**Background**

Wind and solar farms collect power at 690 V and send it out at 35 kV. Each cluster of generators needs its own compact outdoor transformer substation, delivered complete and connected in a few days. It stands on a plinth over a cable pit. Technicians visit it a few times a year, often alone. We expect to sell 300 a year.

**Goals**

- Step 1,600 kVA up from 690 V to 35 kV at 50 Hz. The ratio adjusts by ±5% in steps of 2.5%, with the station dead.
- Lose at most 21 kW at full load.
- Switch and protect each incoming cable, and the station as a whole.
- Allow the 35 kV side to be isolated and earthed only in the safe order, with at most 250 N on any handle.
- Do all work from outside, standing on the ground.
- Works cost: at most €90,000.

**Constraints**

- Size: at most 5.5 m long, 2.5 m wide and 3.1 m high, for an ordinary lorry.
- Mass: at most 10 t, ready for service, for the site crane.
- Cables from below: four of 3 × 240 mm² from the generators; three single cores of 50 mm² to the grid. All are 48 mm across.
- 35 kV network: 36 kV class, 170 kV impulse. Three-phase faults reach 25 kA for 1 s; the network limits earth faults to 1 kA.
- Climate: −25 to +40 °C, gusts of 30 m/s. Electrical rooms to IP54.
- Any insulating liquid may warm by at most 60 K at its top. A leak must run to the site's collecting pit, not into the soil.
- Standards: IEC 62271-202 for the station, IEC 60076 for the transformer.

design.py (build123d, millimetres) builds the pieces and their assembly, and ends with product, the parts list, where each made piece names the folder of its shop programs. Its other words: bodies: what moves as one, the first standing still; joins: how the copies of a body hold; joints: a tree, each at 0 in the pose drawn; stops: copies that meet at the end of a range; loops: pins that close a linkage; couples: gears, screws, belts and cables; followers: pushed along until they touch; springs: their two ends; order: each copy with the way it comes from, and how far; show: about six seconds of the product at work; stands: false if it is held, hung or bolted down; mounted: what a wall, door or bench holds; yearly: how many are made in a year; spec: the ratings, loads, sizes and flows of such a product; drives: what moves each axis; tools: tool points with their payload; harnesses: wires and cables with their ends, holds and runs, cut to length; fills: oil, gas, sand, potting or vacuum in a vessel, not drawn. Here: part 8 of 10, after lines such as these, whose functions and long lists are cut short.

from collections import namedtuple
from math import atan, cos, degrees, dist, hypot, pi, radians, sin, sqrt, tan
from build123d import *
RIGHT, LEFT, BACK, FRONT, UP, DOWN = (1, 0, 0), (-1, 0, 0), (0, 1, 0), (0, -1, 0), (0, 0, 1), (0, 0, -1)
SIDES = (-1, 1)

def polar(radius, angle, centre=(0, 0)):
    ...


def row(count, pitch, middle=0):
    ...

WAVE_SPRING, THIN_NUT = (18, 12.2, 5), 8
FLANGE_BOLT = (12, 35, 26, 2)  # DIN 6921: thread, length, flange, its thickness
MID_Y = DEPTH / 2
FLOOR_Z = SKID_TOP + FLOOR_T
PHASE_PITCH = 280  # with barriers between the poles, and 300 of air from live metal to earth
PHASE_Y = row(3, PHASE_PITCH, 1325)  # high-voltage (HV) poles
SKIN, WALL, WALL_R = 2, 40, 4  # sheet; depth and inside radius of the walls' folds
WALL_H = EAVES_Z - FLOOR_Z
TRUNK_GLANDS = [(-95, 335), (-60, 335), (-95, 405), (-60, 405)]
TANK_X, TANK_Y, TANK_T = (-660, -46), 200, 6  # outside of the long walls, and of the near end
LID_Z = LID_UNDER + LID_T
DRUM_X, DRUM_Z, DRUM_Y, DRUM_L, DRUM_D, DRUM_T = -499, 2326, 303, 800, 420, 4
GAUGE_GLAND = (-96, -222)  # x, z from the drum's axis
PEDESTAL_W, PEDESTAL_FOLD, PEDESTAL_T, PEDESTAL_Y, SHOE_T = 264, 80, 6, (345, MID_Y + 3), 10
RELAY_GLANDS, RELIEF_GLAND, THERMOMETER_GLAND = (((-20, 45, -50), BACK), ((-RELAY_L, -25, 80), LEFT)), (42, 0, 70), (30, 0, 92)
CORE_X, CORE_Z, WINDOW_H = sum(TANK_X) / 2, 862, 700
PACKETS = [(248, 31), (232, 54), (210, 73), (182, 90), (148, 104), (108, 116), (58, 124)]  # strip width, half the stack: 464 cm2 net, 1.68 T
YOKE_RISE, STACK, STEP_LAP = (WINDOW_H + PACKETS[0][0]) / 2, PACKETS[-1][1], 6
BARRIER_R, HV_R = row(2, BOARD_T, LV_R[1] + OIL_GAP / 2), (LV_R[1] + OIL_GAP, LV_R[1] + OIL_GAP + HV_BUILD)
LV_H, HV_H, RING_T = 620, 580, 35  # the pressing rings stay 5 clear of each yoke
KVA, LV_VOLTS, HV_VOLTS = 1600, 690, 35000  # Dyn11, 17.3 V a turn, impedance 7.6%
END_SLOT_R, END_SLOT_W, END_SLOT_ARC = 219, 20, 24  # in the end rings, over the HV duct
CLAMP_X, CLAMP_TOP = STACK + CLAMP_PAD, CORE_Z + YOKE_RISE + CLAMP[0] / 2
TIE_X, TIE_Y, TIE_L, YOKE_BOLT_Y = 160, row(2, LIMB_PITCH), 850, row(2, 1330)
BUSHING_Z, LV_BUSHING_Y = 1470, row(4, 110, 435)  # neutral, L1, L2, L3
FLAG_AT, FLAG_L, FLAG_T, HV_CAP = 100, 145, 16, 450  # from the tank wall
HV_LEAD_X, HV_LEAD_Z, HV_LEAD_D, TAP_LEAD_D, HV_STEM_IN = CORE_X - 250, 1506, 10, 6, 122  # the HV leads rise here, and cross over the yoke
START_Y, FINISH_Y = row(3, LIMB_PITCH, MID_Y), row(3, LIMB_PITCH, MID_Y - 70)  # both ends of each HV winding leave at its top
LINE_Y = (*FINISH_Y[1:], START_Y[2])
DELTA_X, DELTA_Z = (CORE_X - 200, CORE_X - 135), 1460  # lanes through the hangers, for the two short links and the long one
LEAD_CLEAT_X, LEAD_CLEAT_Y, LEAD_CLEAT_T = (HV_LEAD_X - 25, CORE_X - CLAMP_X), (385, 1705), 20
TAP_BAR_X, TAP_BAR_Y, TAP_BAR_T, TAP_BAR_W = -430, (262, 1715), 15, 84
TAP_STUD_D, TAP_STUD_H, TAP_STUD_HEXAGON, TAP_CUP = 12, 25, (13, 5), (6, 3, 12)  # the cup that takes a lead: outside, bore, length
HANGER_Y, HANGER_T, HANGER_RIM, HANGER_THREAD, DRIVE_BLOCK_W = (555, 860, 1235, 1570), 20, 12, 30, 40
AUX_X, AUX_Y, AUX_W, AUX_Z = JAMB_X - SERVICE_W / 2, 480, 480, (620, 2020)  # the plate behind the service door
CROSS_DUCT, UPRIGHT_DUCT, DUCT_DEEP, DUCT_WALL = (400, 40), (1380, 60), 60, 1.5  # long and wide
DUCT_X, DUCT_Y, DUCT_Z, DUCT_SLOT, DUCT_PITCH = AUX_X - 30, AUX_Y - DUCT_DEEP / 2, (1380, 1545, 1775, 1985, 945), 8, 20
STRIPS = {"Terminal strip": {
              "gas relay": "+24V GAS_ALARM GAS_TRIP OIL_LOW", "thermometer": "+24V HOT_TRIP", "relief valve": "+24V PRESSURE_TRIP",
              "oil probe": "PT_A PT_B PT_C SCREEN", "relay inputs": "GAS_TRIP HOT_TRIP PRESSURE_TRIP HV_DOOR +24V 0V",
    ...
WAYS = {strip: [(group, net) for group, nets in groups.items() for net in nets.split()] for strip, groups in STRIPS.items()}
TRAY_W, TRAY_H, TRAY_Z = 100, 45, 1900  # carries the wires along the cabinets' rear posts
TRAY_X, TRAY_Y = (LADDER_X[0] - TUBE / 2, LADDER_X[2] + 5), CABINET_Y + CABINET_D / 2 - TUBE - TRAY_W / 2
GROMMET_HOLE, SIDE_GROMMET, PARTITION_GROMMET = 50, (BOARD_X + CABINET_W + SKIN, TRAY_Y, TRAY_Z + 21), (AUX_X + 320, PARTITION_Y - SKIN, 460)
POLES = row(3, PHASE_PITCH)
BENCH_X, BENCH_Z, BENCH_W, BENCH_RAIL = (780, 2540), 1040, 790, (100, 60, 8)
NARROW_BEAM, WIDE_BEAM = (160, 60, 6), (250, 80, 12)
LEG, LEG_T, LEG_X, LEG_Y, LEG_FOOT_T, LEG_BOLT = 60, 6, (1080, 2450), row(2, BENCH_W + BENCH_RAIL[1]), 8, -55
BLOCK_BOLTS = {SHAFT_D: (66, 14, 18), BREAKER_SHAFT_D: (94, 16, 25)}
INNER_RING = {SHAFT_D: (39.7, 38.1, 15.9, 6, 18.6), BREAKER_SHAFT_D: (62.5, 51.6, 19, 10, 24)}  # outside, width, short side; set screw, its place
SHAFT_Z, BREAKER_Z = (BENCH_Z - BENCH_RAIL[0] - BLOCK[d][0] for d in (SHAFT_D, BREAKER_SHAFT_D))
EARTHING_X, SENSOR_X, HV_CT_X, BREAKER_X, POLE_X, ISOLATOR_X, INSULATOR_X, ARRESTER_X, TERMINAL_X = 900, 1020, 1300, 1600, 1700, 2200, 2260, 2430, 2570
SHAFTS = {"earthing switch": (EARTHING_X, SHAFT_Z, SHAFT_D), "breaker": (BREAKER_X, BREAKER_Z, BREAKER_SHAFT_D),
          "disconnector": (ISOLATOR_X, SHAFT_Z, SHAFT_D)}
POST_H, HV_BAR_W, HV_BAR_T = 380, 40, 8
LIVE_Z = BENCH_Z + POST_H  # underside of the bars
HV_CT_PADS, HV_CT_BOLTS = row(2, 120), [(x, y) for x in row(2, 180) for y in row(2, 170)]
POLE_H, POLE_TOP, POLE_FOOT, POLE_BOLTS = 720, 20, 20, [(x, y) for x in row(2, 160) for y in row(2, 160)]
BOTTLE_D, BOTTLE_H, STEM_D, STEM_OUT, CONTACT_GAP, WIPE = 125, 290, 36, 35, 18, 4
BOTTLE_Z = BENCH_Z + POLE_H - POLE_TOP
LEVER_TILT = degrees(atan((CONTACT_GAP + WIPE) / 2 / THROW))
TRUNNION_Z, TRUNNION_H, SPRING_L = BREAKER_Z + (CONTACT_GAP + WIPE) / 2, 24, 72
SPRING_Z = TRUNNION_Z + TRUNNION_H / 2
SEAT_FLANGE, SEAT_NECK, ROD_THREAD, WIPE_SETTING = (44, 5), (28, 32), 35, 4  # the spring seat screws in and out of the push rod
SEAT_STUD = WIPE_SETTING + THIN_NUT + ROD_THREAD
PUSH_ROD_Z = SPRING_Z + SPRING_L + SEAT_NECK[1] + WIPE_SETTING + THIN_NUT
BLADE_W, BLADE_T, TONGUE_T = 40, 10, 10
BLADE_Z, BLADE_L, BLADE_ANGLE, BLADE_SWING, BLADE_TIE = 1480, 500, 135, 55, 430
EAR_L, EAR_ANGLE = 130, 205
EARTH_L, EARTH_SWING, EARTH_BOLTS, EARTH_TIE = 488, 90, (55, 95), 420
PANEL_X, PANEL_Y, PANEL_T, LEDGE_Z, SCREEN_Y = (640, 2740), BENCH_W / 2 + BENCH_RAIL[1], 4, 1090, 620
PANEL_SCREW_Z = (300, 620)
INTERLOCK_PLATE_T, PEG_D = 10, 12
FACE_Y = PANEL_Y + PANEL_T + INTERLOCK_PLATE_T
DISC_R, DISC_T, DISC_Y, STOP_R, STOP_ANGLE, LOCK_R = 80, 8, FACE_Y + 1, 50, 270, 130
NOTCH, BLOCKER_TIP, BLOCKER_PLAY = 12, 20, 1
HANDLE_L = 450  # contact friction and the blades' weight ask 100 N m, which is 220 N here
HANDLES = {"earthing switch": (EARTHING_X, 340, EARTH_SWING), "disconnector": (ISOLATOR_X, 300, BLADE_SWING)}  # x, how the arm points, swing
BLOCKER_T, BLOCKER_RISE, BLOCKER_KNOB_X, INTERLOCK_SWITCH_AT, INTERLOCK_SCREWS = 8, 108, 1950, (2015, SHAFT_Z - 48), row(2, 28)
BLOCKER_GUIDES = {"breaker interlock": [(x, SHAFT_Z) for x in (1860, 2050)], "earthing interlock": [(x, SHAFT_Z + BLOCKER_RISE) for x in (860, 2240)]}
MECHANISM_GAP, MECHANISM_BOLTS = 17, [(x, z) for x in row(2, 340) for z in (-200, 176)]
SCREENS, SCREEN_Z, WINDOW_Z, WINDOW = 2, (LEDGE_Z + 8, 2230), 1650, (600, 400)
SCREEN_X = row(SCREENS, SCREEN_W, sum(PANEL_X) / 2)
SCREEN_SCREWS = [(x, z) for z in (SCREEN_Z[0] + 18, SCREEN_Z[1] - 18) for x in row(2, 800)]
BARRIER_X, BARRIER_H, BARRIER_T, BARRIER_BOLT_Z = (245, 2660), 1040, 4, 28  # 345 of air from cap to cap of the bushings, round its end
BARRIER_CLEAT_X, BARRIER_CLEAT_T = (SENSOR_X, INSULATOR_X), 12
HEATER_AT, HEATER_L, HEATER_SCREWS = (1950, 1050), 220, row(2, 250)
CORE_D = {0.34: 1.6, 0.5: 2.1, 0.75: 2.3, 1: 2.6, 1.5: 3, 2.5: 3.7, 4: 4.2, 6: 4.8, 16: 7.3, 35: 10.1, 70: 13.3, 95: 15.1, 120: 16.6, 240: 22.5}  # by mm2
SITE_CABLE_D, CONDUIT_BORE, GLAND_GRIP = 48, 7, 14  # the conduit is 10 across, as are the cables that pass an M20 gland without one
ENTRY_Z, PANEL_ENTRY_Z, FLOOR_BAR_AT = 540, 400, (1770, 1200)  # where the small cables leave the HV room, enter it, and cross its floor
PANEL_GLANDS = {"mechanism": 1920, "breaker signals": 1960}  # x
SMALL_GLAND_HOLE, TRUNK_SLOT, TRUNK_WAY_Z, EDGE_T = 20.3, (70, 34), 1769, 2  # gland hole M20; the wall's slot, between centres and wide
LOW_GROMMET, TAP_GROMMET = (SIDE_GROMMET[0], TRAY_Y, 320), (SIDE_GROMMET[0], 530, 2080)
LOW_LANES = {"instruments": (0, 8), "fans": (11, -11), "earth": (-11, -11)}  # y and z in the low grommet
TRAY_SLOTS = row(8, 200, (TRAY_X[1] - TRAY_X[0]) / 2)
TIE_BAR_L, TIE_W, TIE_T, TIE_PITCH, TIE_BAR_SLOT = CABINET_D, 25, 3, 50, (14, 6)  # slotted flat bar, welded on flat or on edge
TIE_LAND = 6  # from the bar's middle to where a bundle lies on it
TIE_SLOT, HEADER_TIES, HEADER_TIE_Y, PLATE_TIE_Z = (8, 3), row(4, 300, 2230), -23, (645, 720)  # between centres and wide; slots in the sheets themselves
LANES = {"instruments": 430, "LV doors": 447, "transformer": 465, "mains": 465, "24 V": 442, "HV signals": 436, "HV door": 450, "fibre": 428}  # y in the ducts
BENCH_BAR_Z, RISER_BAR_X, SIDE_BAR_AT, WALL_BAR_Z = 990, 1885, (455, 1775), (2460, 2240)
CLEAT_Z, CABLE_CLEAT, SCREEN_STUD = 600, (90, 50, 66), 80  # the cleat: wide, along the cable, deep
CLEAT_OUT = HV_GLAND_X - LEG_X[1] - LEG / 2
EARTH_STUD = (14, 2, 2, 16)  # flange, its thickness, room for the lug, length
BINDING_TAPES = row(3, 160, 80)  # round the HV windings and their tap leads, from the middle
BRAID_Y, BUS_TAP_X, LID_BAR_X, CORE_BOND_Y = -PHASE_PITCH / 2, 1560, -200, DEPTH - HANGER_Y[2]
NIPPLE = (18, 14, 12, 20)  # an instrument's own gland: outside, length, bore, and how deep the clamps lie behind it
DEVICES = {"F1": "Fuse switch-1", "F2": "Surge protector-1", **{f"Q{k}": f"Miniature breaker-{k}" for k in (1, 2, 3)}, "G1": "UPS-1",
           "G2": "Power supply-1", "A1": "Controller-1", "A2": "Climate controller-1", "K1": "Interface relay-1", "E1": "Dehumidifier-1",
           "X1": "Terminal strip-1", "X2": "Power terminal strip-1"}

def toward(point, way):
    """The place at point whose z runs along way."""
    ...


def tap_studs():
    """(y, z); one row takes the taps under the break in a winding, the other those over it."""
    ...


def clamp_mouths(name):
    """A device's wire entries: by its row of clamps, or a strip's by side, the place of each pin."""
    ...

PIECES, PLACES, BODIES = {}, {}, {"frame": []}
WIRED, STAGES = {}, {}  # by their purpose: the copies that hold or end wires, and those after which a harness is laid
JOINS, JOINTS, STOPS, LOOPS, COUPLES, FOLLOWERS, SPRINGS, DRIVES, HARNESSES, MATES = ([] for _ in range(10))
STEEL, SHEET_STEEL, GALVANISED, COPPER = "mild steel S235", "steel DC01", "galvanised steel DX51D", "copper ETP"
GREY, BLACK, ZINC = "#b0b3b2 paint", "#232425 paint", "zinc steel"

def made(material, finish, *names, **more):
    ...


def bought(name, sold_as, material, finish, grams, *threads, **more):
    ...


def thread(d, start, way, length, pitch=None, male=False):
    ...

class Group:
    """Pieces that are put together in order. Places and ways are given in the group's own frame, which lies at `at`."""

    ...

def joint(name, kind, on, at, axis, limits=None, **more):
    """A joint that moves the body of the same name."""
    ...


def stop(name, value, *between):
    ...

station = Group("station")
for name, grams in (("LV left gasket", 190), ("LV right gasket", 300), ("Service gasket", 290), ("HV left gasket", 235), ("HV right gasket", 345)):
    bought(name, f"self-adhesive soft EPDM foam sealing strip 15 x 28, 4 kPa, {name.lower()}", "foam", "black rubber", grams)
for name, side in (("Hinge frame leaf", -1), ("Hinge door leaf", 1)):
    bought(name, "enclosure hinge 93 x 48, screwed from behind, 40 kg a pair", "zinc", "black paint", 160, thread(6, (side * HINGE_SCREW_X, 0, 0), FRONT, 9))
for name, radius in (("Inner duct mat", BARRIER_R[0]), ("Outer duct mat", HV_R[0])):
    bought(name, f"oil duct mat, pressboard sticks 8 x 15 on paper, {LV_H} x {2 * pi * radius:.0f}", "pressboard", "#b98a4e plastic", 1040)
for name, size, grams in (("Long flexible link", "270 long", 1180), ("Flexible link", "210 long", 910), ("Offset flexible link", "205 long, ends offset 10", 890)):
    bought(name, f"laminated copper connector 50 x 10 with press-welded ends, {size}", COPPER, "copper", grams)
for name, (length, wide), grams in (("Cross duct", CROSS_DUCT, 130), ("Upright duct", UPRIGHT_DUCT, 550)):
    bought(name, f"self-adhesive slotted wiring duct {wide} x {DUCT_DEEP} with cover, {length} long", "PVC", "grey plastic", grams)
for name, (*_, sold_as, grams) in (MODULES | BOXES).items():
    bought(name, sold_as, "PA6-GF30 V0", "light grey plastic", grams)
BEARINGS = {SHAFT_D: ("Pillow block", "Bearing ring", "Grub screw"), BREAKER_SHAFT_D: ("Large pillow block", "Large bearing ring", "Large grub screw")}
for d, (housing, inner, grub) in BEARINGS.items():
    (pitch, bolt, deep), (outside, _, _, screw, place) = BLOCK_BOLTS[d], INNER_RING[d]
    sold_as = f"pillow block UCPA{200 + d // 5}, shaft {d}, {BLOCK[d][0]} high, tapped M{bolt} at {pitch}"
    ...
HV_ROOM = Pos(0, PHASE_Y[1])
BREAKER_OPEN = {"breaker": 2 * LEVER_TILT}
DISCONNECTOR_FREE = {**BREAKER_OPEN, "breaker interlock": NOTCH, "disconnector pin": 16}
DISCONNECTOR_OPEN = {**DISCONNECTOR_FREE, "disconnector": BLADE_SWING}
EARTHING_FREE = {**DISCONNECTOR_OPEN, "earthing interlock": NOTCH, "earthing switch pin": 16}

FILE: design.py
def build_bench():
    bench, under = Group("HV bench", HV_ROOM), BENCH_Z - BENCH_RAIL[0]
    rail = lambda turn: Pos(BENCH_X[0], 0, BENCH_Z - BENCH_RAIL[0] / 2) * Rot(turn, 0, 0) * Pos(0, BENCH_W / 2)
    front = bench.fit("Bench rail", rail(180))
    beams = {x: bench.fit(piece, (x, 0, BENCH_Z), weld=front) for x, piece in (
        (SENSOR_X, "Insulator beam"), (HV_CT_X, "Transformer beam"), (POLE_X, "Pole beam"), (INSULATOR_X, "Insulator beam"), (ARRESTER_X, "Insulator beam"))}
    rear = bench.fit("Bench rail", rail(0), BACK)
    JOINS.extend([beam, rear, "weld"] for beam in beams.values())
    legs = bench.fit("Bench leg", [(x, y, FLOOR_Z + LEG_FOOT_T) for x in LEG_X for y in LEG_Y], DOWN, weld=[front, rear] * 2)
    bench.fit("Bench foot", [(x, y, FLOOR_Z) for x in LEG_X for y in LEG_Y], DOWN, weld=legs)
    for x in BARRIER_CLEAT_X:
        bench.fit("Barrier cleat", [(x, y + BARRIER_T / 2, BENCH_Z) for y in row(2, PHASE_PITCH)], weld=beams[x])
    bench.tie_bar("bench bar", (SENSOR_X + NARROW_BEAM[0] / 2, 0, BENCH_BAR_Z), FRONT, RIGHT, beams[SENSOR_X], on_edge=True)
    for purpose, k, side in (("leg bar", 0, 1), ("arrester bar", 1, -1)):
        bench.tie_bar(purpose, (LEG_X[k] + side * LEG / 2, LEG_Y[0], under - 15 - TIE_BAR_L / 2), DOWN, (side, 0, 0), legs[2 * k], on_edge=True)
    face = LEG_X[1] + LEG / 2
    beam = bench.fit("Insulator beam", Pos(face, 0, CLEAT_Z) * Rot(0, 90, 0), RIGHT, weld=legs[2])  # a fourth, between the legs, takes the cable cleats
    JOINS.append([beam, legs[3], "weld"])
    for k, y in enumerate(POLES, 1):
        bench.earth_stud(f"screen stud L{k}", (face, y + SCREEN_STUD, CLEAT_Z), RIGHT, beam)
    for name, piece, lever, places, tilt in (("earthing switch", "Hand shaft", "Earthing arm", [0], 0),
                                             ("breaker", "Breaker shaft", "Breaker lever", row(2, 49), LEVER_TILT),
                                             ("disconnector", "Hand shaft", "Disconnector crank", [-(TONGUE_T + BLADE_T) / 2], 0)):
        x, z, d = SHAFTS[name]
        (housing, inner, grub), (pitch, bolt, deep), (*_, screw, place) = BEARINGS[d], BLOCK_BOLTS[d], INNER_RING[d]
        drive = Group(f"{name} shaft", HV_ROOM * Pos(x, 0), name)
        shaft = drive.fit(piece, (0, DISC_Y, z))
        drive.fit_each(lever, [Pos(0, y + v, z) * Rot(0, -tilt, 0) for y in POLES for v in places], BACK, 900, weld=shaft)
        if name == "earthing switch":  # a fourth arm takes the lug of the earth lead
            drive.fit(lever, Pos(0, BRAID_Y, z) * Rot(0, -90, 0), BACK, 900, weld=shaft)
            drive.steps.insert(2, drive.steps.pop())
        for y, way in zip(LEG_Y, (FRONT, BACK)):
            drive.unit({housing: "frame", inner: name}, Pos(0, y, under) * Rot(0, 180, 0), way, 150)
        drive.fit(grub, [toward((0, y - place, z - d / 2 - screw), DOWN) for y in LEG_Y], DOWN, 30)
        bench.take(drive, DOWN)  # the blocks are shifted in their bolts' holes until the lock pins enter
        bench.bolts(bolt, (BENCH_RAIL[2] + deep) // 5 * 5, [(u, y, under + BENCH_RAIL[2]) for u in row(2, pitch, x) for y in LEG_Y], UP)
    WIRED["arm bolt"], = bench.bolts(12, 45, [(EARTHING_X, BRAID_Y + TONGUE_T / 2, SHAFT_Z - EARTH_BOLTS[1])], BACK, TONGUE_T, True, "earthing switch")
    bench.fit("Cable cleat", [toward((face, y, CLEAT_Z), RIGHT) for y in POLES], RIGHT)
    bench.sprung_bolts(12, 25, [(face - NARROW_BEAM[2], y, CLEAT_Z) for y in POLES], LEFT)
    return bench


def build_pole(bench, k, y):
    """The lever lifts the trunnion, whose spring shuts the contacts and is then pressed a further WIPE."""
    contact, slide = f"contact L{k}", f"trunnion L{k}"
    pole, top, stem_z = Group(f"pole L{k}", HV_ROOM * Pos(POLE_X, y)), BENCH_Z + POLE_H, BOTTLE_Z - BOTTLE_H - STEM_OUT
    pole.fit("Breaker pole", (0, 0, BENCH_Z))
    pole.unit({"Vacuum bottle": "frame", "Vacuum bottle stem": contact}, toward((0, 0, BOTTLE_Z), DOWN), DOWN, POLE_H)
    pole.fit("Pole terminal", (0, 0, BOTTLE_Z))
    head = Group(f"pole bar L{k}", pole.at)
    head.fit("Contact tongue", (0, 0, top + HV_BAR_T), solder=head.fit("Pole bar", (0, 0, top)))
    pole.take(head)
    pole.sprung_bolts(16, 50, [(0, 0, top + HV_BAR_T)], UP)
    pole.standard("Stem stud", "ROD M16x55", [(0, 0, stem_z - ROD_THREAD)], DOWN, 420, contact)
    pole.fit("Push rod", (0, 0, PUSH_ROD_Z), DOWN, 420, contact)
    seat = Group(f"spring seat L{k}", pole.at, contact)  # turned by the key of the screw under it until the wipe is right, then locked
    seat.fit("Spring seat", (0, 0, SPRING_Z + SPRING_L))
    seat.standard("Thin nut M16", "ISO4035 M16", [(0, 0, PUSH_ROD_Z - THIN_NUT)], UP, SEAT_STUD)
    pole.take(seat, DOWN, SEAT_STUD)
    bench.take(pole)
    bench.fit("Flange bolt", [(POLE_X + u, y + v, BENCH_Z + POLE_FOOT) for u, v in POLE_BOLTS], UP, FLANGE_BOLT[1] + 2)
    spring = bench.fit("Contact spring", (POLE_X, y, SPRING_Z), DOWN, 150, contact)
    along = (cos(radians(LEVER_TILT)), 0, sin(radians(LEVER_TILT)))
    trunnion = bench.fit("Trunnion", (POLE_X, y, TRUNNION_Z), along, 60, slide)
    tail = bench.pivots(16, SPRING_L + TRUNNION_H + WIPE, [(POLE_X, y, SPRING_Z + SPRING_L)], DOWN, contact)[0]
    joint(slide, "slide", "frame", pole.point((0, 0, TRUNNION_Z)), DOWN, [0, CONTACT_GAP + WIPE])
    joint(contact, "slide", "frame", pole.point((0, 0, stem_z + STEM_OUT)), DOWN, [0, CONTACT_GAP])
    LOOPS.append({"between": ["breaker", slide], "type": "slot", "at": pole.point((0, 0, TRUNNION_Z)), "axis": BACK, "along": along})
    FOLLOWERS.append({"joint": contact, "between": [tail, trunnion], "toward": -1})
    SPRINGS.append({"copy": spring, "from": [slide, pole.point((0, 0, SPRING_Z))], "to": [contact, pole.point((0, 0, SPRING_Z + SPRING_L))]})


def build_blades(bench, k, y):
    """Wave springs on shoulder screws press the twin blades onto their tongues; a fault current draws them together harder still."""
    blade, link, twin, grip = f"blade L{k}", f"link L{k}", row(2, TONGUE_T + BLADE_T, y), TONGUE_T + 2 * BLADE_T
    hinge = (ISOLATOR_X, BLADE_Z)
    ear, tie, crank = polar(EAR_L, EAR_ANGLE, hinge), polar(BLADE_TIE, BLADE_ANGLE, hinge), polar(EAR_L, EAR_ANGLE, (ISOLATOR_X, SHAFT_Z))
    sleeve = lambda p: toward((p[0], y - TONGUE_T / 2, p[1]), BACK)
    heads = lambda *spots: [(x, y - grip / 2, z) for x, z in spots]
    rod = Group(f"insulating link L{k}", HV_ROOM)
    rod.fit("Insulating link", (crank[0], y, crank[1]), body=link)
    rod.fit("Blade spacer", sleeve(ear), FRONT, 20, blade)
    bench.take(rod, LEFT)
    bench.pivots(PEG_D, TONGUE_T, [sleeve(crank).position], BACK, "disconnector")
    for v, way in zip(twin, (FRONT, BACK)):
        bench.fit("Disconnector blade", (ISOLATOR_X, v, BLADE_Z), way, 40, blade)
        bench.fit("Earthing blade", (EARTHING_X - EARTH_BOLTS[0], v, SHAFT_Z), way, 40, "earthing switch")
    bench.bolts(12, 45, heads(ear), FRONT, grip, True, blade)
    bench.bolts(12, 45, heads(*[(EARTHING_X - x, SHAFT_Z) for x in EARTH_BOLTS]), FRONT, grip, True, "earthing switch")
    for body, spots in ((blade, [tie, hinge]), ("earthing switch", [(EARTHING_X - EARTH_TIE, SHAFT_Z)])):
        bench.fit("Blade stop", sleeve(spots[0]), body=body)
        bench.pivots(12, grip + WAVE_SPRING[2], [(x, y + grip / 2 + WAVE_SPRING[2], z) for x, z in spots], FRONT, body)
        bench.fit("Contact nut", [toward((x, y + grip / 2, z), BACK) for x, z in spots], BACK, 25, body)
    spot = lambda p: bench.point((p[0], y, p[1]))
    joint(blade, "hinge", "frame", spot(hinge), BACK, [0, BLADE_SWING])
    joint(link, "hinge", "disconnector", spot(crank), BACK)
    LOOPS.append({"between": [link, blade], "at": spot(ear), "axis": BACK})


def build_interlocks(bench):
    """The breaker opens, then the disconnector, then the earthing switch shuts; the bars allow no other order."""
    face, front, sheet = FACE_Y, DISC_Y + DISC_T, PANEL_Y + PANEL_T
    panel = Group("operating panel", HV_ROOM)
    plate = panel.fit("Interlock plate", (0, sheet, SHAFT_Z), BACK, weld=panel.fit("Operating panel", (PANEL_X[0], PANEL_Y, FLOOR_Z)))
    bench.take(panel, BACK)
    bench.screws(6, 10, [(x, sheet, z) for x in LEG_X for z in PANEL_SCREW_Z], BACK)
    for name, x in PANEL_GLANDS.items():
        bench.gland(f"{name} panel gland", (x, sheet, PANEL_ENTRY_Z), BACK)
    for (name, (x, angle, swing)), piece, after in zip(HANDLES.items(), ("Earthing handle", "Disconnector handle"), (EARTHING_FREE, DISCONNECTOR_FREE)):
        on_arm = lambda r: toward((x + r * cos(radians(angle)), front, SHAFT_Z + r * sin(radians(angle))), BACK)
        handle = bench.fit(piece, (x, DISC_Y + DISC_T / 2, SHAFT_Z), BACK, body=name)
        bench.fit("Flange bolt", toward((x, front, SHAFT_Z), BACK), BACK, FLANGE_BOLT[1] + 2, name)
        peg = bench.pivots(PEG_D, 10, [(x, face, SHAFT_Z - STOP_R)], BACK)[0]
        bench.fit("Knob", on_arm(HANDLE_L), BACK, body=name)
        pin = bench.fit("Switch lock pin", on_arm(LOCK_R), BACK, body=f"{name} pin")
        joint(name, "hinge", "frame", bench.point((x, 0, SHAFT_Z)), BACK, [0, swing], after=after, holds_by=[pin, plate])
        joint(f"{name} pin", "slide", name, bench.point(on_arm(LOCK_R).position), BACK, [0, 16], comes_out=True)
        for end in (0, swing):
            stop(name, end, handle, peg)
    bench.fit("Breaker disc", (BREAKER_X, DISC_Y + DISC_T / 2, BREAKER_Z), BACK, body="breaker")
    x, z = INTERLOCK_SWITCH_AT
    bench.fit("Interlock switch", (x, face, z), BACK)
    bench.screws(4, 12, [(x, face + 8, z + v) for v in INTERLOCK_SCREWS], BACK)
    for (name, guides), piece, after in zip(BLOCKER_GUIDES.items(), ("Breaker blocking bar", "Earthing blocking bar"), (BREAKER_OPEN, DISCONNECTOR_OPEN)):
        knob = (BLOCKER_KNOB_X, face + 1, guides[0][1])
        bar = bench.fit(piece, knob, BACK, body=name)
        pegs = bench.pivots(PEG_D, 10, [(x, face, z) for x, z in guides], BACK)
        bench.fit("Knob", toward(Vector(knob) + Vector(0, BLOCKER_T, 0), BACK), BACK, body=name)
        joint(name, "slide", "frame", bench.point(knob), LEFT, [0, NOTCH], after=after, holds_by="hand")
        for end in (0, NOTCH):
            stop(name, end, bar, pegs[0])
    motor = bench.unit({"Spring mechanism": "frame", "Mechanism output": "breaker"}, (BREAKER_X, face, BREAKER_Z), BACK, 200)
    for pair, rise in ((MECHANISM_BOLTS[::2], -600), (MECHANISM_BOLTS[1::2], 900)):
        bench.bolts(10, 35, [(BREAKER_X + x, PANEL_Y, BREAKER_Z + z) for x, z in pair], FRONT)
        bench.reached_by((0, 0, rise))
    joint("breaker", "hinge", "frame", bench.point((BREAKER_X, 0, BREAKER_Z)), BACK, [0, 2 * LEVER_TILT])
    # three contact springs of 3300 N on levers of 100 ask 990 N m; the contacts part at 1.5 m/s
    DRIVES.append({"joint": "breaker", "by": motor, "rated": 1100, "peak": 1400, "speed": 860, "brake": True})

def build_hv_gear():
    station.fit("Room heater", (*HEATER_AT, FLOOR_Z))
    station.screws(6, 10, [(HEATER_AT[0] + x, HEATER_AT[1], FLOOR_Z + 3) for x in HEATER_SCREWS], UP)
    bench = build_bench()
    for k, y in enumerate(POLES, 1):
        build_pole(bench, k, y)
        bench.unit({"HV current transformer": "frame", "HV current transformer pads": "frame"}, (HV_CT_X, y, BENCH_Z))
        bar = Group(f"breaker bar L{k}", HV_ROOM * Pos(POLE_X, y, LIVE_Z))
        fork = bar.fit("Sliding contact", (0, 0, HV_BAR_T), solder=bar.fit("Breaker bar", (0, 0, 0)))
        bar.fit("Contact band", (0, 0, HV_BAR_T), RIGHT, 60, solder=fork)
        bench.take(bar, LEFT, 130)
    bench.sprung_bolts(12, 25, [(HV_CT_X + u, y + v, BENCH_Z + 10) for y in POLES for u, v in HV_CT_BOLTS], UP)
    for piece, x in (("Voltage sensor", SENSOR_X), ("Post insulator", INSULATOR_X), ("Surge arrester", ARRESTER_X)):
        bench.fit(piece, [(x, y, BENCH_Z) for y in POLES])
    bench.sprung_bolts(12, 25, [(x, y, BENCH_Z - NARROW_BEAM[2]) for x in (SENSOR_X, INSULATOR_X) for y in POLES], DOWN)
    WIRED["arrester bolts"] = bench.sprung_bolts(12, 25, [(ARRESTER_X, y, BENCH_Z - NARROW_BEAM[2]) for y in POLES], DOWN)
    bench.reached_by((0, 0, -200))
    bench.sprung_bolts(12, 25, [(HV_CT_X + HV_CT_PADS[1], y, LIVE_Z + HV_BAR_T) for y in POLES], UP)
    for k, y in enumerate(POLES, 1):
        bar = Group(f"cable bar L{k}", HV_ROOM * Pos(ISOLATOR_X, y, LIVE_Z))
        bar.fit("Hinge tongue", (0, 0, HV_BAR_T), solder=bar.fit("Cable bar", (0, 0, 0)))
        bench.take(bar)
        bench.sprung_bolts(12, 25, [(x, y, LIVE_Z + HV_BAR_T) for x in (INSULATOR_X, ARRESTER_X)], UP)
        build_blades(bench, k, y)
    WIRED["grid bolts"] = bench.bolts(12, 45, [(TERMINAL_X + HV_BAR_T, y, LIVE_Z - 48) for y in POLES], RIGHT, HV_BAR_T, True)
    build_interlocks(bench)
    bench.stage("HV bench")
    bench.fit("Phase barrier", [(BARRIER_X[0], y, BENCH_Z) for y in row(2, PHASE_PITCH)], UP, 900)
    bench.sprung_bolts(12, 25, [(x, y - BARRIER_T / 2, BENCH_Z + BARRIER_BOLT_Z) for x in BARRIER_CLEAT_X for y in row(2, PHASE_PITCH)], FRONT)
    station.take(bench, [(0, 0, 80), (0, -60, 0), (0, 0, WALL_H)])
    for y in LEG_Y:
        station.bolts(12, 45, [bench.point((x + LEG_BOLT, y, FLOOR_Z + LEG_FOOT_T)) for x in LEG_X], UP)
        station.reached_by((0, 0, 20), (0, LEG_Y[0] - 100 - y, 0))


def build_screen_frame(floor):
    cheeks = station.fit("Screen cheek", [HV_ROOM * Pos(x + k * SKIN / 2, PANEL_Y, FLOOR_Z) for x, k in zip(PANEL_X, SIDES)], FRONT, weld=floor)
    header = station.fit("Screen header", HV_ROOM * Pos(PANEL_X[0], SCREEN_Y, SCREEN_Z[1] - 36), FRONT, weld=cheeks[0])
    JOINS.extend([a, b, "weld"] for a, b in ((header, cheeks[1]), (cheeks[0], "Jamb panel-2"), (cheeks[1], "Hinge post-2")))


def connect_hv():
    start = TANK_X[1] + HV_CAP
    for k, y in enumerate(PHASE_Y, 1):
        bar = Group(f"bushing bar L{k}", Pos(0, y, LIVE_Z))
        bar.fit("Earthing tongue", (EARTHING_X, 0, 0), DOWN, solder=bar.fit("Bushing bar", (start, 0, 0)))
        station.take(bar, [(32, 0, 0), (0, 0, 1300)])
    station.fit("Sprung nut", [toward((start + HV_BAR_T, y, BUSHING_Z), RIGHT) for y in PHASE_Y], RIGHT, 25)
    station.sprung_bolts(12, 25, [(x, y, LIVE_Z + HV_BAR_T) for x in (SENSOR_X, HV_CT_X + HV_CT_PADS[0]) for y in PHASE_Y], UP)
    for k, x in enumerate(SCREEN_X, 1):
        screen = Group(f"screen {k}", HV_ROOM * Pos(x, SCREEN_Y))
        screen.fit("Screen window", (0, SKIN, WINDOW_Z), BACK, glue=screen.fit("HV screen", (0, 0, SCREEN_Z[0])))
        station.take(screen, UP, 1500)
    station.screws(4, 6, [(x + u, PHASE_Y[1] + SCREEN_Y + SKIN, z) for x in SCREEN_X for u, z in SCREEN_SCREWS], BACK)


# ---------------------------------------------------------------- wiring
made(STEEL, GREY, "Tie bar")
bought("Cable cleat", f"two-bolt cable cleat for one core of 42 to 50, centre height {CLEAT_OUT:.0f}, insert M12", "PA6-GF30 V0", "black plastic", 600,
       thread(12, (0, 0, 0), UP, 20))
bought("Earth stud", "weld stud for earthing M6 x 16 with contact flange 14 and serrated nut", STEEL, "copper", 8)
bought("Slot grommet", "oval rubber grommet for a slot 104 x 34 in sheet of 2", "rubber EPDM", "black rubber", 7)
bought("Small locknut", "gland locknut M20 x 1.5, nylon", "pa6", "dark grey plastic", 2, thread(20, (0, 0, 0), UP, 6, 1.5))
EARTH, PHASES, SIGNAL_AMPS, CONDUIT = "green-yellow", (1, 2, 3), 0.02, f"conduit {CONDUIT_BORE}"
MAINS_CORES, SENSOR_CORES, PHASE_CORES = ("brown", "blue", EARTH), ("brown", "blue", "black"), ("brown", "black", "grey")
SCREENED_CORES = ("white", "brown", "green", "grey")  # the last is the screen's sleeved drain wire
SENSOR_CABLE, PT100_CABLE, BUS_CABLE = ("3x0.34 PUR cable", 5), ("3x0.34 screened cable", 4.6), ("3x0.34 screened twisted RS-485 cable", 5)
# A place on a route. On a support, the bundle's middle lies half its diameter further along `lift`.
Stop = namedtuple("Stop", "at lift hold end", defaults=((0, 0, 0), None, None))
Hold = namedtuple("Hold", "how copy along stage", defaults=(None,) * 4)  # a tie or tape on a copy, or the grip of a gland or cleat
LOOSE = Hold()  # a breakout that nothing holds
STAND_OUT = {"M23": 64, "M12": 40, "M8": 30, "LC": 34, "pluggable": 10, "ring": 20, "ferrule": 4}  # from a socket or stud to where the wire is free


def spot(point):
    return tuple(round(v, 2) + 0.0 for v in point)


def on_copy(copy, point=(0, 0, 0)):
    """Where a point of a copy lies in the product."""
    piece, _, number = copy.rpartition("-")
    return (PLACES[piece][int(number) - 1] * Pos(*point)).position


def facing(copy, way):
    return on_copy(copy, way) - on_copy(copy)


class Harness:
    """Ends, the routes between them, which make a tree, and the wires and cables that go along these."""

    def __init__(self, name, stage):
        self.name, self.stage, self.ends, self.wires, self.cables, self.ways, self.loads, self.slots = name, stage, {}, [], [], {}, [], []
        HARNESSES.append(self)

    def end(self, name, on, by, at, out, stage=None, **more):
        """stage: when it is connected, if that is later than the harness is laid."""
        self.ends[name] = {"by": by, "at": spot(at), "along" if by in ("strip", "splice") else "out": spot(out), **more}
        self.ends[name] |= ({"on": on} if on else {}) | ({"after": STAGES[stage]} if stage and self.precedes(stage) else {})
        return name

    def precedes(self, stage):
        return list(STAGES).index(self.stage) < list(STAGES).index(stage)

    def lug(self, name, bolt, d, out, stage=None):
        """A crimped ring lug on a stud or under a bolt's head. Bolts are drawn seated without it"""
        seat = on_copy(bolt, (0, 0, EARTH_STUD[1] if bolt.startswith("Earth stud") else 0))
        return self.end(name, bolt, f"ring M{d}", seat, out, stage, row=spot(facing(bolt, UP)))

    def at(self, end):
        return Vector(self.ends[end]["at"])

    def route(self, *items, **dress):
        """Ends, stops, points, and moves that give the coordinates that change, as ("xz", x, z). Routes branch where they share a point."""
        last = None
        for item in items:
            if isinstance(item, str):
                item = Stop(self.ends[item]["at"], end=item)
            elif isinstance(item, tuple) and isinstance(item[0], str):
                moved = dict(zip(item[0], item[1:]))
                item = Stop(spot(moved.get(a, v) for a, v in zip("xyz", last.at)), tuple(0 if a in moved else v for a, v in zip("xyz", last.lift)))
            elif not isinstance(item, Stop):
                item = Stop(spot(item))
            if last and last != item:
                self.ways.setdefault(last, {})[item] = self.ways.setdefault(item, {})[last] = dress
            last = item
        return last

    def wire(self, net, start, end, mm2, colour, amps=0):
        self.wires.append([net, start, end, f"{mm2} mm2 {colour}", amps])
        self.loads.append((start.partition(".")[0], end.partition(".")[0], CORE_D[mm2], False))

    def cable(self, kind, d, start, end, cores=()):
        self.cables.append({"kind": kind, "d": d, "from": start, "to": end, **({"cores": [[n, str(a), str(b), *c] for n, a, b, *c in cores]} if cores else {})})
        self.loads.append((start, end, d, d > 6 or any(word in kind for word in ("silicone", "hose", "fibre"))))

    def bundles(self, parents):
        """The bundle's diameter at each stop, and the stops that are reached by a cable that springs back."""
        def lineage(stop):
            return [stop, *lineage(parents[stop])] if stop else []

        named, sizes, springy = {stop.end: stop for stop in self.ways}, {stop: [] for stop in self.ways}, set()
        for start, end, d, springs in self.loads:
            one, other = lineage(named[start]), lineage(named[end])
            springy |= {*one} ^ {*other} if springs else set()
            for stop in {*one} ^ {*other} | {next(stop for stop in one if stop in other)}:
                sizes[stop].append(d)
        conduit = lambda stop: (CONDUIT_BORE + 3) * any(CONDUIT in dress.get("cover", "") for dress in self.ways[stop].values())
        return {stop: max(min(sum(ds), 1.2 * hypot(*ds)), conduit(stop)) for stop, ds in sizes.items()}, springy

    def free_length(self, stretch, middles, d):
        """Along the points, with the corners rounded, less what plugs and lugs take up."""
        legs = [Vector(middles[b]) - Vector(middles[a]) for a, b in zip(stretch, stretch[1:])]
        length = sum(leg.length for leg in legs) - sum(STAND_OUT.get(self.ends[stop.end]["by"].split()[0], 0) for stop in stretch if stop.end)
        for one, other in zip(legs, legs[1:]):
            half = radians(one.get_angle(other)) / 2
            if half > 0.01:
                length -= 2 * min(5 * d * tan(half), one.length / 2, other.length / 2) * (1 - half / tan(half))
        return round(length + 0.3)

    def finished(self):
        """The product's entry: a run from each end, hold or breakout to the next."""
        parents, waiting = {next(iter(self.ways)): None}, [next(iter(self.ways))]
        while waiting:
            stop = waiting.pop()
            for child in self.ways[stop]:
                if child not in parents:
                    parents[child] = stop
                    waiting.append(child)
        across, springy = self.bundles(parents)
        middles = {stop: spot(Vector(stop.at) + Vector(stop.lift) * (d / 2 + 1.2)) for stop, d in across.items()}
        names, holds, runs = {}, {}, []
        for stop in parents:
            if stop.end:
                names[stop] = stop.end
            elif stop.hold or len(self.ways[stop]) > 2:
                how, copy, along, stage = stop.hold or LOOSE
                names[stop] = f"{'grip' if how == 'by' else how or 'branch'} {len(holds) + 1}"
                arms = [(Vector(middles[other]) - Vector(middles[stop])).normalized() for other in sorted(self.ways[stop], key=across.get, reverse=True)]
                trunk = min(arms, key=lambda arm: round(min(arm.dot(other) for other in arms), 3))  # the thicker arm of the straightest pair
                holds[names[stop]] = {"at": middles[stop], "along": along or spot(trunk)}
                holds[names[stop]] |= {"by": how, "on": copy} if how == "tape" else {how: copy} if how else {}
                holds[names[stop]] |= {"after": STAGES[stage]} if stage not in (None, self.stage) else {}
        for stop in list(names)[1:]:
            stretch = [parents[stop], stop]
            while stretch[0] not in names:
                stretch.insert(0, parents[stretch[0]])
            legs = [(dist(a.at, b.at), self.ways[a][b]) for a, b in zip(stretch, stretch[1:])]
            share = lambda word, value: sum(length for length, dress in legs if dress.get(word) == value) / sum(length for length, _ in legs)
            dress = {word: value for _, dress in legs for word, value in dress.items() if share(word, value) > 0.5}
            length, free = dress.pop("length", 0), dress.pop("free", False) or stop in springy and "in" not in dress
            length = length or free * self.free_length(stretch, middles, min(across[s] for s in stretch))  # the rest is bent by hand along its points
            runs.append({"via": [names[stretch[0]], length, *[middles[s] for s in stretch[1:-1]], names[stop]], **dress, **({} if length else {"dressed": True})})
        return {"name": self.name, "after": STAGES[self.stage], "ends": self.ends, "holds": holds, "runs": runs, "wires": self.wires, "cables": self.cables}


def seat(purpose, along, side="face", tie=False):
    """A stop on a tie bar's face, back or edge, measured from its middle."""
    copy, (y, z, lift) = WIRED[purpose], {"face": (TIE_LAND, TIE_T, UP), "back": (TIE_LAND, 0, DOWN), "edge": (TIE_W / 2, TIE_T / 2, BACK)}[side]
    return Stop(spot(on_copy(copy, (along, y, z))), spot(facing(copy, lift)), Hold("tie", copy, spot(facing(copy, RIGHT))) if tie else None)


def tied(purpose, start, first, last, end, side="face"):
    """A straight stretch along a tie bar, tied at every third slot from the first place to the last."""
    ties = [seat(purpose, along, side, True) for along in (*range(first, last, 3 * TIE_PITCH), last)]
    return [seat(purpose, start, side), *ties, seat(purpose, end, side)]


def in_tray(copy, start, end, across):
    """A stretch from one x to another, tied at each of the tray's slots."""
    left = on_copy(copy).X
    places = [start - left, *[u + across / 6 for u in TRAY_SLOTS if start < left + u < end], end - left]
    return [Stop(spot(on_copy(copy, (u, across, SKIN))), UP, Hold("tie", copy, RIGHT) if 0 < k < len(places) - 1 else None) for k, u in enumerate(places)]


def gripped(copy, depth=GLAND_GRIP, stage=None, bore=UP):
    return Stop(spot(on_copy(copy, (0, 0, depth))), hold=Hold("by", copy, spot(facing(copy, bore)), stage))


def ways_of(group):
    """A cable's strip, and the number of the way that each of its nets has there."""
    tag = "X1" if group in STRIPS["Terminal strip"] else "X2"
    return tag, {net: str(k) for k, (name, net) in enumerate(WAYS[DEVICES[tag][:-2]], 1) if name == group}


def clamps(harness, name, side=1):
    """An end on the control plate, named by its device and row of clamps, or by its strip and cable."""
    tag, _, group = name.partition(" ")
    copy, piece = DEVICES[tag], DEVICES[tag].rpartition("-")[0]
    _, places = clamp_mouths(piece)[side if piece in STRIPS else group]
    pins = {pin: on_copy(copy, places[pin]) for pin in (ways_of(group)[1].values() if piece in STRIPS else places)}
    middle = sum(pins.values(), Vector()) / len(pins)
    return harness.end(name, copy, "ferrule", middle, UP if middle.Z > on_copy(copy).Z else DOWN, None if harness.stage == "control plate" else "controls",
                       row=RIGHT, pins={pin: spot(at) for pin, at in pins.items()})


def duct_slot(x):
    return min(row(CROSS_DUCT[0] // DUCT_PITCH, DUCT_PITCH, DUCT_X), key=lambda gap: abs(gap - x))


def into_duct(harness, name, lane, side=1, rise=0):
    """Leads an end through the nearest slot of the cross duct that it faces."""
    if name not in harness.ends:
        (x, y, z), side = harness.at(clamps(harness, name, side)), harness.ends[name]["out"][2]
        level = min((level for level in DUCT_Z if side * (level - z) > 0), key=lambda level: abs(level - z))
        gap, wall = duct_slot(x), level - side * (CROSS_DUCT[1] / 2 + 2)
        harness.slots.append(harness.route(name, (gap, (y + lane) / 2, wall), (gap, lane, level + rise)).at)
    return name


def along_ducts(harness, entry=None, riser=None):
    """Joins the slots of each cross duct, from the end at which the harness enters; riser: the ducts too, by the upright one."""
    corners = []
    for z in sorted({z for _, _, z in harness.slots}):
        slots = sorted({p for p in harness.slots if p[2] == z}, key=lambda p: abs(p[0] - (riser or harness.at(entry).X)))
        corners.append((riser, slots[0][1], z) if riser else entry)
        harness.route(corners[-1], *slots, **{"in": f"Cross duct-{DUCT_Z.index(z) + 1}"})
    harness.route(*corners, **{"in": "Upright duct-1"})


def plate_wires(harness, lane, table):
    """Rows of nets, two ends with their pins (a strip's follow from the nets), mm2, colours and amps."""
    for nets, start, end, mm2, colours, amps in table:
        pins = []
        for name, _, given in (start.partition(":"), end.partition(":")):
            numbers = given.split() or [ways_of(name[3:])[1][net.rpartition(">")[2]] for net in nets.split()]
            pins.append([f"{into_duct(harness, name, lane)}.{pin}" for pin in numbers])
        for k, net in enumerate(nets.split()):
            harness.wire(net, pins[0][k], pins[1][k], mm2, colours if isinstance(colours, str) else colours[k], amps)


def sheath_end(harness, lane, side):
    """Where the sheaths of signal cables end, in the left (-1) or right (1) end of the duct under the signal terminals."""
    return harness.end("sheaths", None, "strip", (DUCT_X + side * (CROSS_DUCT[0] / 2 - 25), LANES[lane], DUCT_Z[0]), (-side, 0, 0))


def signal_cable(harness, group, start, kind, d, colours, pins=None):
    """A cable to the signal terminals; its cores go on from the sheath's end through the duct's slots."""
    ways, mm2 = ways_of(group)[1], float(kind.split()[0].partition("x")[2])
    end = into_duct(harness, f"X1 {group}", harness.at("sheaths").Y, -1)
    cores = [(net, pins[k] if pins else k + 1, way, colours[k], 0 if net == "SCREEN" else SIGNAL_AMPS) for k, (net, way) in enumerate(ways.items())]
    harness.cable(kind, d, start, "sheaths", cores)
    for net, _, way, colour, amps in cores:
        harness.wire(net, f"sheaths.{way}", f"{end}.{way}", mm2, colour, amps)


def from_below(harness, name):
    """The last stops of a cable that rises to the power terminals, tied twice to the plate under them."""
    x = harness.at(clamps(harness, name, -1)).X
    ties = [Stop(spot((x, AUX_Y, level)), FRONT, Hold("tie", "Control plate-1", UP, "controls")) for level in PLATE_TIE_Z]
    return Stop(spot((x, AUX_Y - 2, ENTRY_Z)), FRONT), *ties, name


def power_cable(harness, group, start, kind, d, colours, amps, pins=None):
    cores = [(net, pins[k] if pins else k + 1, way, colours[k], 0 if net in ("PE", "SCREEN") else amps) for k, (net, way) in enumerate(ways_of(group)[1].items())]
    harness.cable(kind, d, start, f"X2 {group}", cores)


def down_side(harness, lane, side, top):
    """The last stops of a bundle that comes down the outside of the cabinets to the signal terminals."""
    return *tied("side bar", top - 50, top, 250, 300, side), ("yz", LANES[lane], DUCT_Z[0]), sheath_end(harness, lane, -1)


def out_of_cabinets(x, across):
    """From x along the LV tray, and through the cabinet's side."""
    return in_tray(WIRED["LV tray"], x, SIDE_GROMMET[0] + 50, across)


def low_lane(name, x):
    """A point on the way through the low grommet in the cabinet's side."""
    return x, LOW_GROMMET[1] + LOW_LANES[name][0], LOW_GROMMET[2] + LOW_LANES[name][1]


def wire_coils():
    """Paper-wrapped stranded copper. Each corner of the delta is a line to its bushing with a link brazed to it; six taps leave each winding."""
    top, stem, line, phase = CORE_Z + HV_H / 2, TANK_X[1] - HV_STEM_IN, KVA * 1000 / HV_VOLTS / sqrt(3), KVA * 1000 / HV_VOLTS / 3
    cleat = lambda y: Stop(spot((HV_LEAD_X, y, CLAMP_TOP + LEAD_CLEAT_T / 2)), hold=Hold("by", "Lead cleat-1", UP))

    def from_skin(harness, name, k, y, z):
        """Up the winding, under its binding tapes, and out to the cleat."""
        winding, skin = f"HV winding-{k + 1}", lambda off: CORE_X - sqrt((HV_R[1] + off) ** 2 - (y - START_Y[k]) ** 2)
        x = skin(TAP_LEAD_D / 2 + 0.5)
        tapes = [Stop(spot((x, y, CORE_Z + rise)), hold=Hold("tape", winding, UP)) for rise in BINDING_TAPES if CORE_Z + rise > z + 60]
        way = [(x, y, z + 20), *tapes, (x, y, tapes[-1].at[2] + 30)] if tapes else []
        foot = Vector(way[-1] if way else (skin(0), y, z))
        way.append((HV_LEAD_X, y, foot.Z + 2 * (foot.X - HV_LEAD_X)))
        return harness.end(name, winding, "weld", (skin(0), y, z), (Vector(way[0]) - Vector(skin(0), y, z)).normalized()), *way, cleat(y)

    def start(harness, k):
        name = harness.end(f"start {k + 1}", f"HV winding-{k + 1}", "weld", (CORE_X - END_SLOT_R + 4, START_Y[k], top), UP)
        return name, ("z", top + 50), ("xz", HV_LEAD_X, top + 130), cleat(START_Y[k])

    finish = lambda harness, k: from_skin(harness, f"finish {k + 1}", k, FINISH_Y[k], top - 50)
    corners = ((finish, 1, start, 0, DELTA_X[0]), (finish, 2, start, 1, DELTA_X[0]), (start, 2, finish, 0, DELTA_X[1]))
    for k, (line_from, one, link_from, other, lane) in enumerate(corners):
        leads, net, y = Harness(f"HV lead L{k + 1}", "active part"), f"HV_L{k + 1}", LINE_Y[k]
        first, second = line_from(leads, one), link_from(leads, other)
        leads.end("joint", None, "splice", (lane + (65 if k < 2 else -65), y, HV_LEAD_Z), RIGHT)
        leads.end("bushing", f"HV bushing stem-{k + 1}", "solder", (stem, PHASE_Y[k], BUSHING_Z), LEFT, "bushings")
        bar = Stop(spot((TAP_BAR_X - TAP_BAR_T / 2, y, HV_LEAD_Z)), hold=Hold("by", "Tap bar-1", RIGHT))
        hangers = sorted(Stop(spot((lane, on_copy(copy).Y, DELTA_Z)), hold=Hold("by", copy, BACK))
                         for copy in (f"Tap hanger-{n + 1}" for n in range(len(HANGER_Y))) if second[-1].at[1] < on_copy(copy).Y < y)
        leads.route(*first, ("z", HV_LEAD_Z), "joint", bar, ("x", CORE_X - 20), ("xy", stem - 100, PHASE_Y[k]), ("xz", stem - 30, BUSHING_Z), "bushing")
        leads.route(*second, ("z", DELTA_Z + 10), (lane, hangers[0].at[1] - 40, DELTA_Z), *hangers, ("y", y - 50), (lane, y, HV_LEAD_Z), "joint")
        for a, b, amps in ((first[0], "joint", phase), (second[0], "joint", phase), ("joint", "bushing", line)):
            leads.cable("1x16 lead wrapped in brown paper", HV_LEAD_D, a, b, [(net, 1, 1, "brown", round(amps, 1))])
    heights = [CORE_Z + side * rise for rise in (10, 145, 280) for side in SIDES]  # by turns under and over the break in the outer layer
    for n, (y, z) in enumerate(tap_studs()):
        k, tap = divmod(n, len(heights))
        lead = Harness(f"Tap lead L{k + 1} {tap + 1}", "active part")
        lead.end("stud", f"Tap stud-{n + 1}", "solder", (TAP_BAR_X - TAP_BAR_T - TAP_CUP[2], y, z), LEFT)
        lead.route(*from_skin(lead, "tap", k, y, heights[tap]), ("z", z), "stud")
        lead.cable("1x6 lead wrapped in brown paper", TAP_LEAD_D, "tap", "stud", [(f"TAP_{k + 1}_{tap + 1}", 1, 1, "brown", round(phase, 1))])
    core, (wide, stack) = Harness("Core earth", "active part"), PACKETS[-2]  # the core's only earth: a copper tab between the yoke's sheets
    core.end("tab", "Yoke-2", "weld", (CORE_X + stack - 6, CORE_BOND_Y - 110, CORE_Z + YOKE_RISE + wide / 2), UP)
    core.route("tab", ("z", CLAMP_TOP + 30), ("xy", CORE_X + TIE_X, CORE_BOND_Y - 75), ("yz", CORE_BOND_Y - 30, CLAMP_TOP + 5),
               core.lug("clamp", WIRED["core bolt"], 10, FRONT))
    core.wire("PE", "tab.1", "clamp.1", 16, f"PTFE {EARTH}")

def wire_lid():
    """The transformer's instruments: silicone cable in conduit, tied with stainless steel, since the lid reaches 95 C.
    Each conduit dips before it rises into its gland."""
    lid, bar_z = Harness("Transformer instruments", "LV links"), LID_Z + TIE_W + 5.5

    def terminal_box(harness, name, point, way):
        copy = f"{name.capitalize()}-1"
        return harness.end(name, copy, "screw", on_copy(copy, Vector(point) - Vector(way) * NIPPLE[3]), facing(copy, way), row=UP, pitch=2.5)

    lid.end("oil probe", "Oil probe-1", "lead", on_copy("Oil probe-1", (20, 5, 20)), RIGHT)
    for name, gland in (("thermometer", (THERMOMETER_GLAND, RIGHT)), ("gas relay", RELAY_GLANDS[0]), ("relief valve", (RELIEF_GLAND, RIGHT))):
        terminal_box(lid, name, *gland)
    on_bar = [Stop((LID_BAR_X, y, bar_z), hold=Hold("tie", WIRED["lid bar"], FRONT)) for y in row(4, -150, MID_Y - 25)]
    outside = {"oil probe": [("xy", *TRUNK_GLANDS[0])],
               "thermometer": [("x", -235), (-160, 372, LID_Z + 18), ("xy", *TRUNK_GLANDS[1])],
               "gas relay": [("y", 585), ("y", 635), ("xz", TRUNK_GLANDS[2][0], LID_Z + 50), ("y", TRUNK_GLANDS[2][1])],
               "relief valve": [("x", -390), ("xz", -290, bar_z), ("x", LID_BAR_X), *on_bar, ("y", 640), ("xy", TRUNK_GLANDS[3][0], 520),
                                ("y", TRUNK_GLANDS[3][1])]}
    gather = seat("entry bar", 100, "back", True)
    for k, ((name, way), gland, y) in enumerate(zip(outside.items(), WIRED["trunk glands"], (360, 345, 385, 400))):
        lid.route(name, *way, gripped(gland), cover=CONDUIT if k % 2 else f"grey {CONDUIT}")
        lid.route(gripped(gland), ("z", TRUNK_WAY_Z), (0, y, gather.at[2] + 8), ("xy", 50, y + 15), (gather.at[0] - 12, 430, gather.at[2]), gather)
    lid.route(gather, ("y", 530), (15, 570, TRAY_Z - 60), (15, TRAY_Y + 9, TRAY_Z + 15), *out_of_cabinets(100, 9)[:-1],
              (SIDE_GROMMET[0] + 55, TRAY_Y + 9, TRAY_Z + 45), *down_side(lid, "transformer", "back", 50), cover="ties")
    signal_cable(lid, "oil probe", "oil probe", "3x0.5 screened silicone cable", 5.2, ("white", "red", "red", "grey"))
    for name in ("thermometer", "gas relay", "relief valve"):
        signal_cable(lid, name, name, f"{len(ways_of(name)[1])}x0.75 silicone cable", 6, ("brown", "black", "grey", "white"))
    along_ducts(lid, "sheaths")

    level = Harness("Oil level", "LV links")  # behind the pedestal, to two spare clamps in the gas relay's terminal box
    level.end("gauge", "Oil gauge-1", "lead", on_copy("Oil gauge-1", (0, -56, 14)), BACK)
    end = level.at(terminal_box(level, "gas relay", *RELAY_GLANDS[1]))
    level.route("gauge", ("y", PEDESTAL_Y[0] - 32), ("xz", DRUM_X + GAUGE_GLAND[0], DRUM_Z + GAUGE_GLAND[1]), gripped(WIRED["gauge gland"]),
                ("y", PEDESTAL_Y[0] + 65), (end.X - 100, end.Y, end.Z), ("x", end.X - 50), "gas relay", cover=f"grey {CONDUIT}")
    level.cable("2x0.75 silicone cable", 6, "gauge", "gas relay", [("+24V", 1, 1, "brown", SIGNAL_AMPS), ("OIL_LOW", 2, 2, "black", SIGNAL_AMPS)])
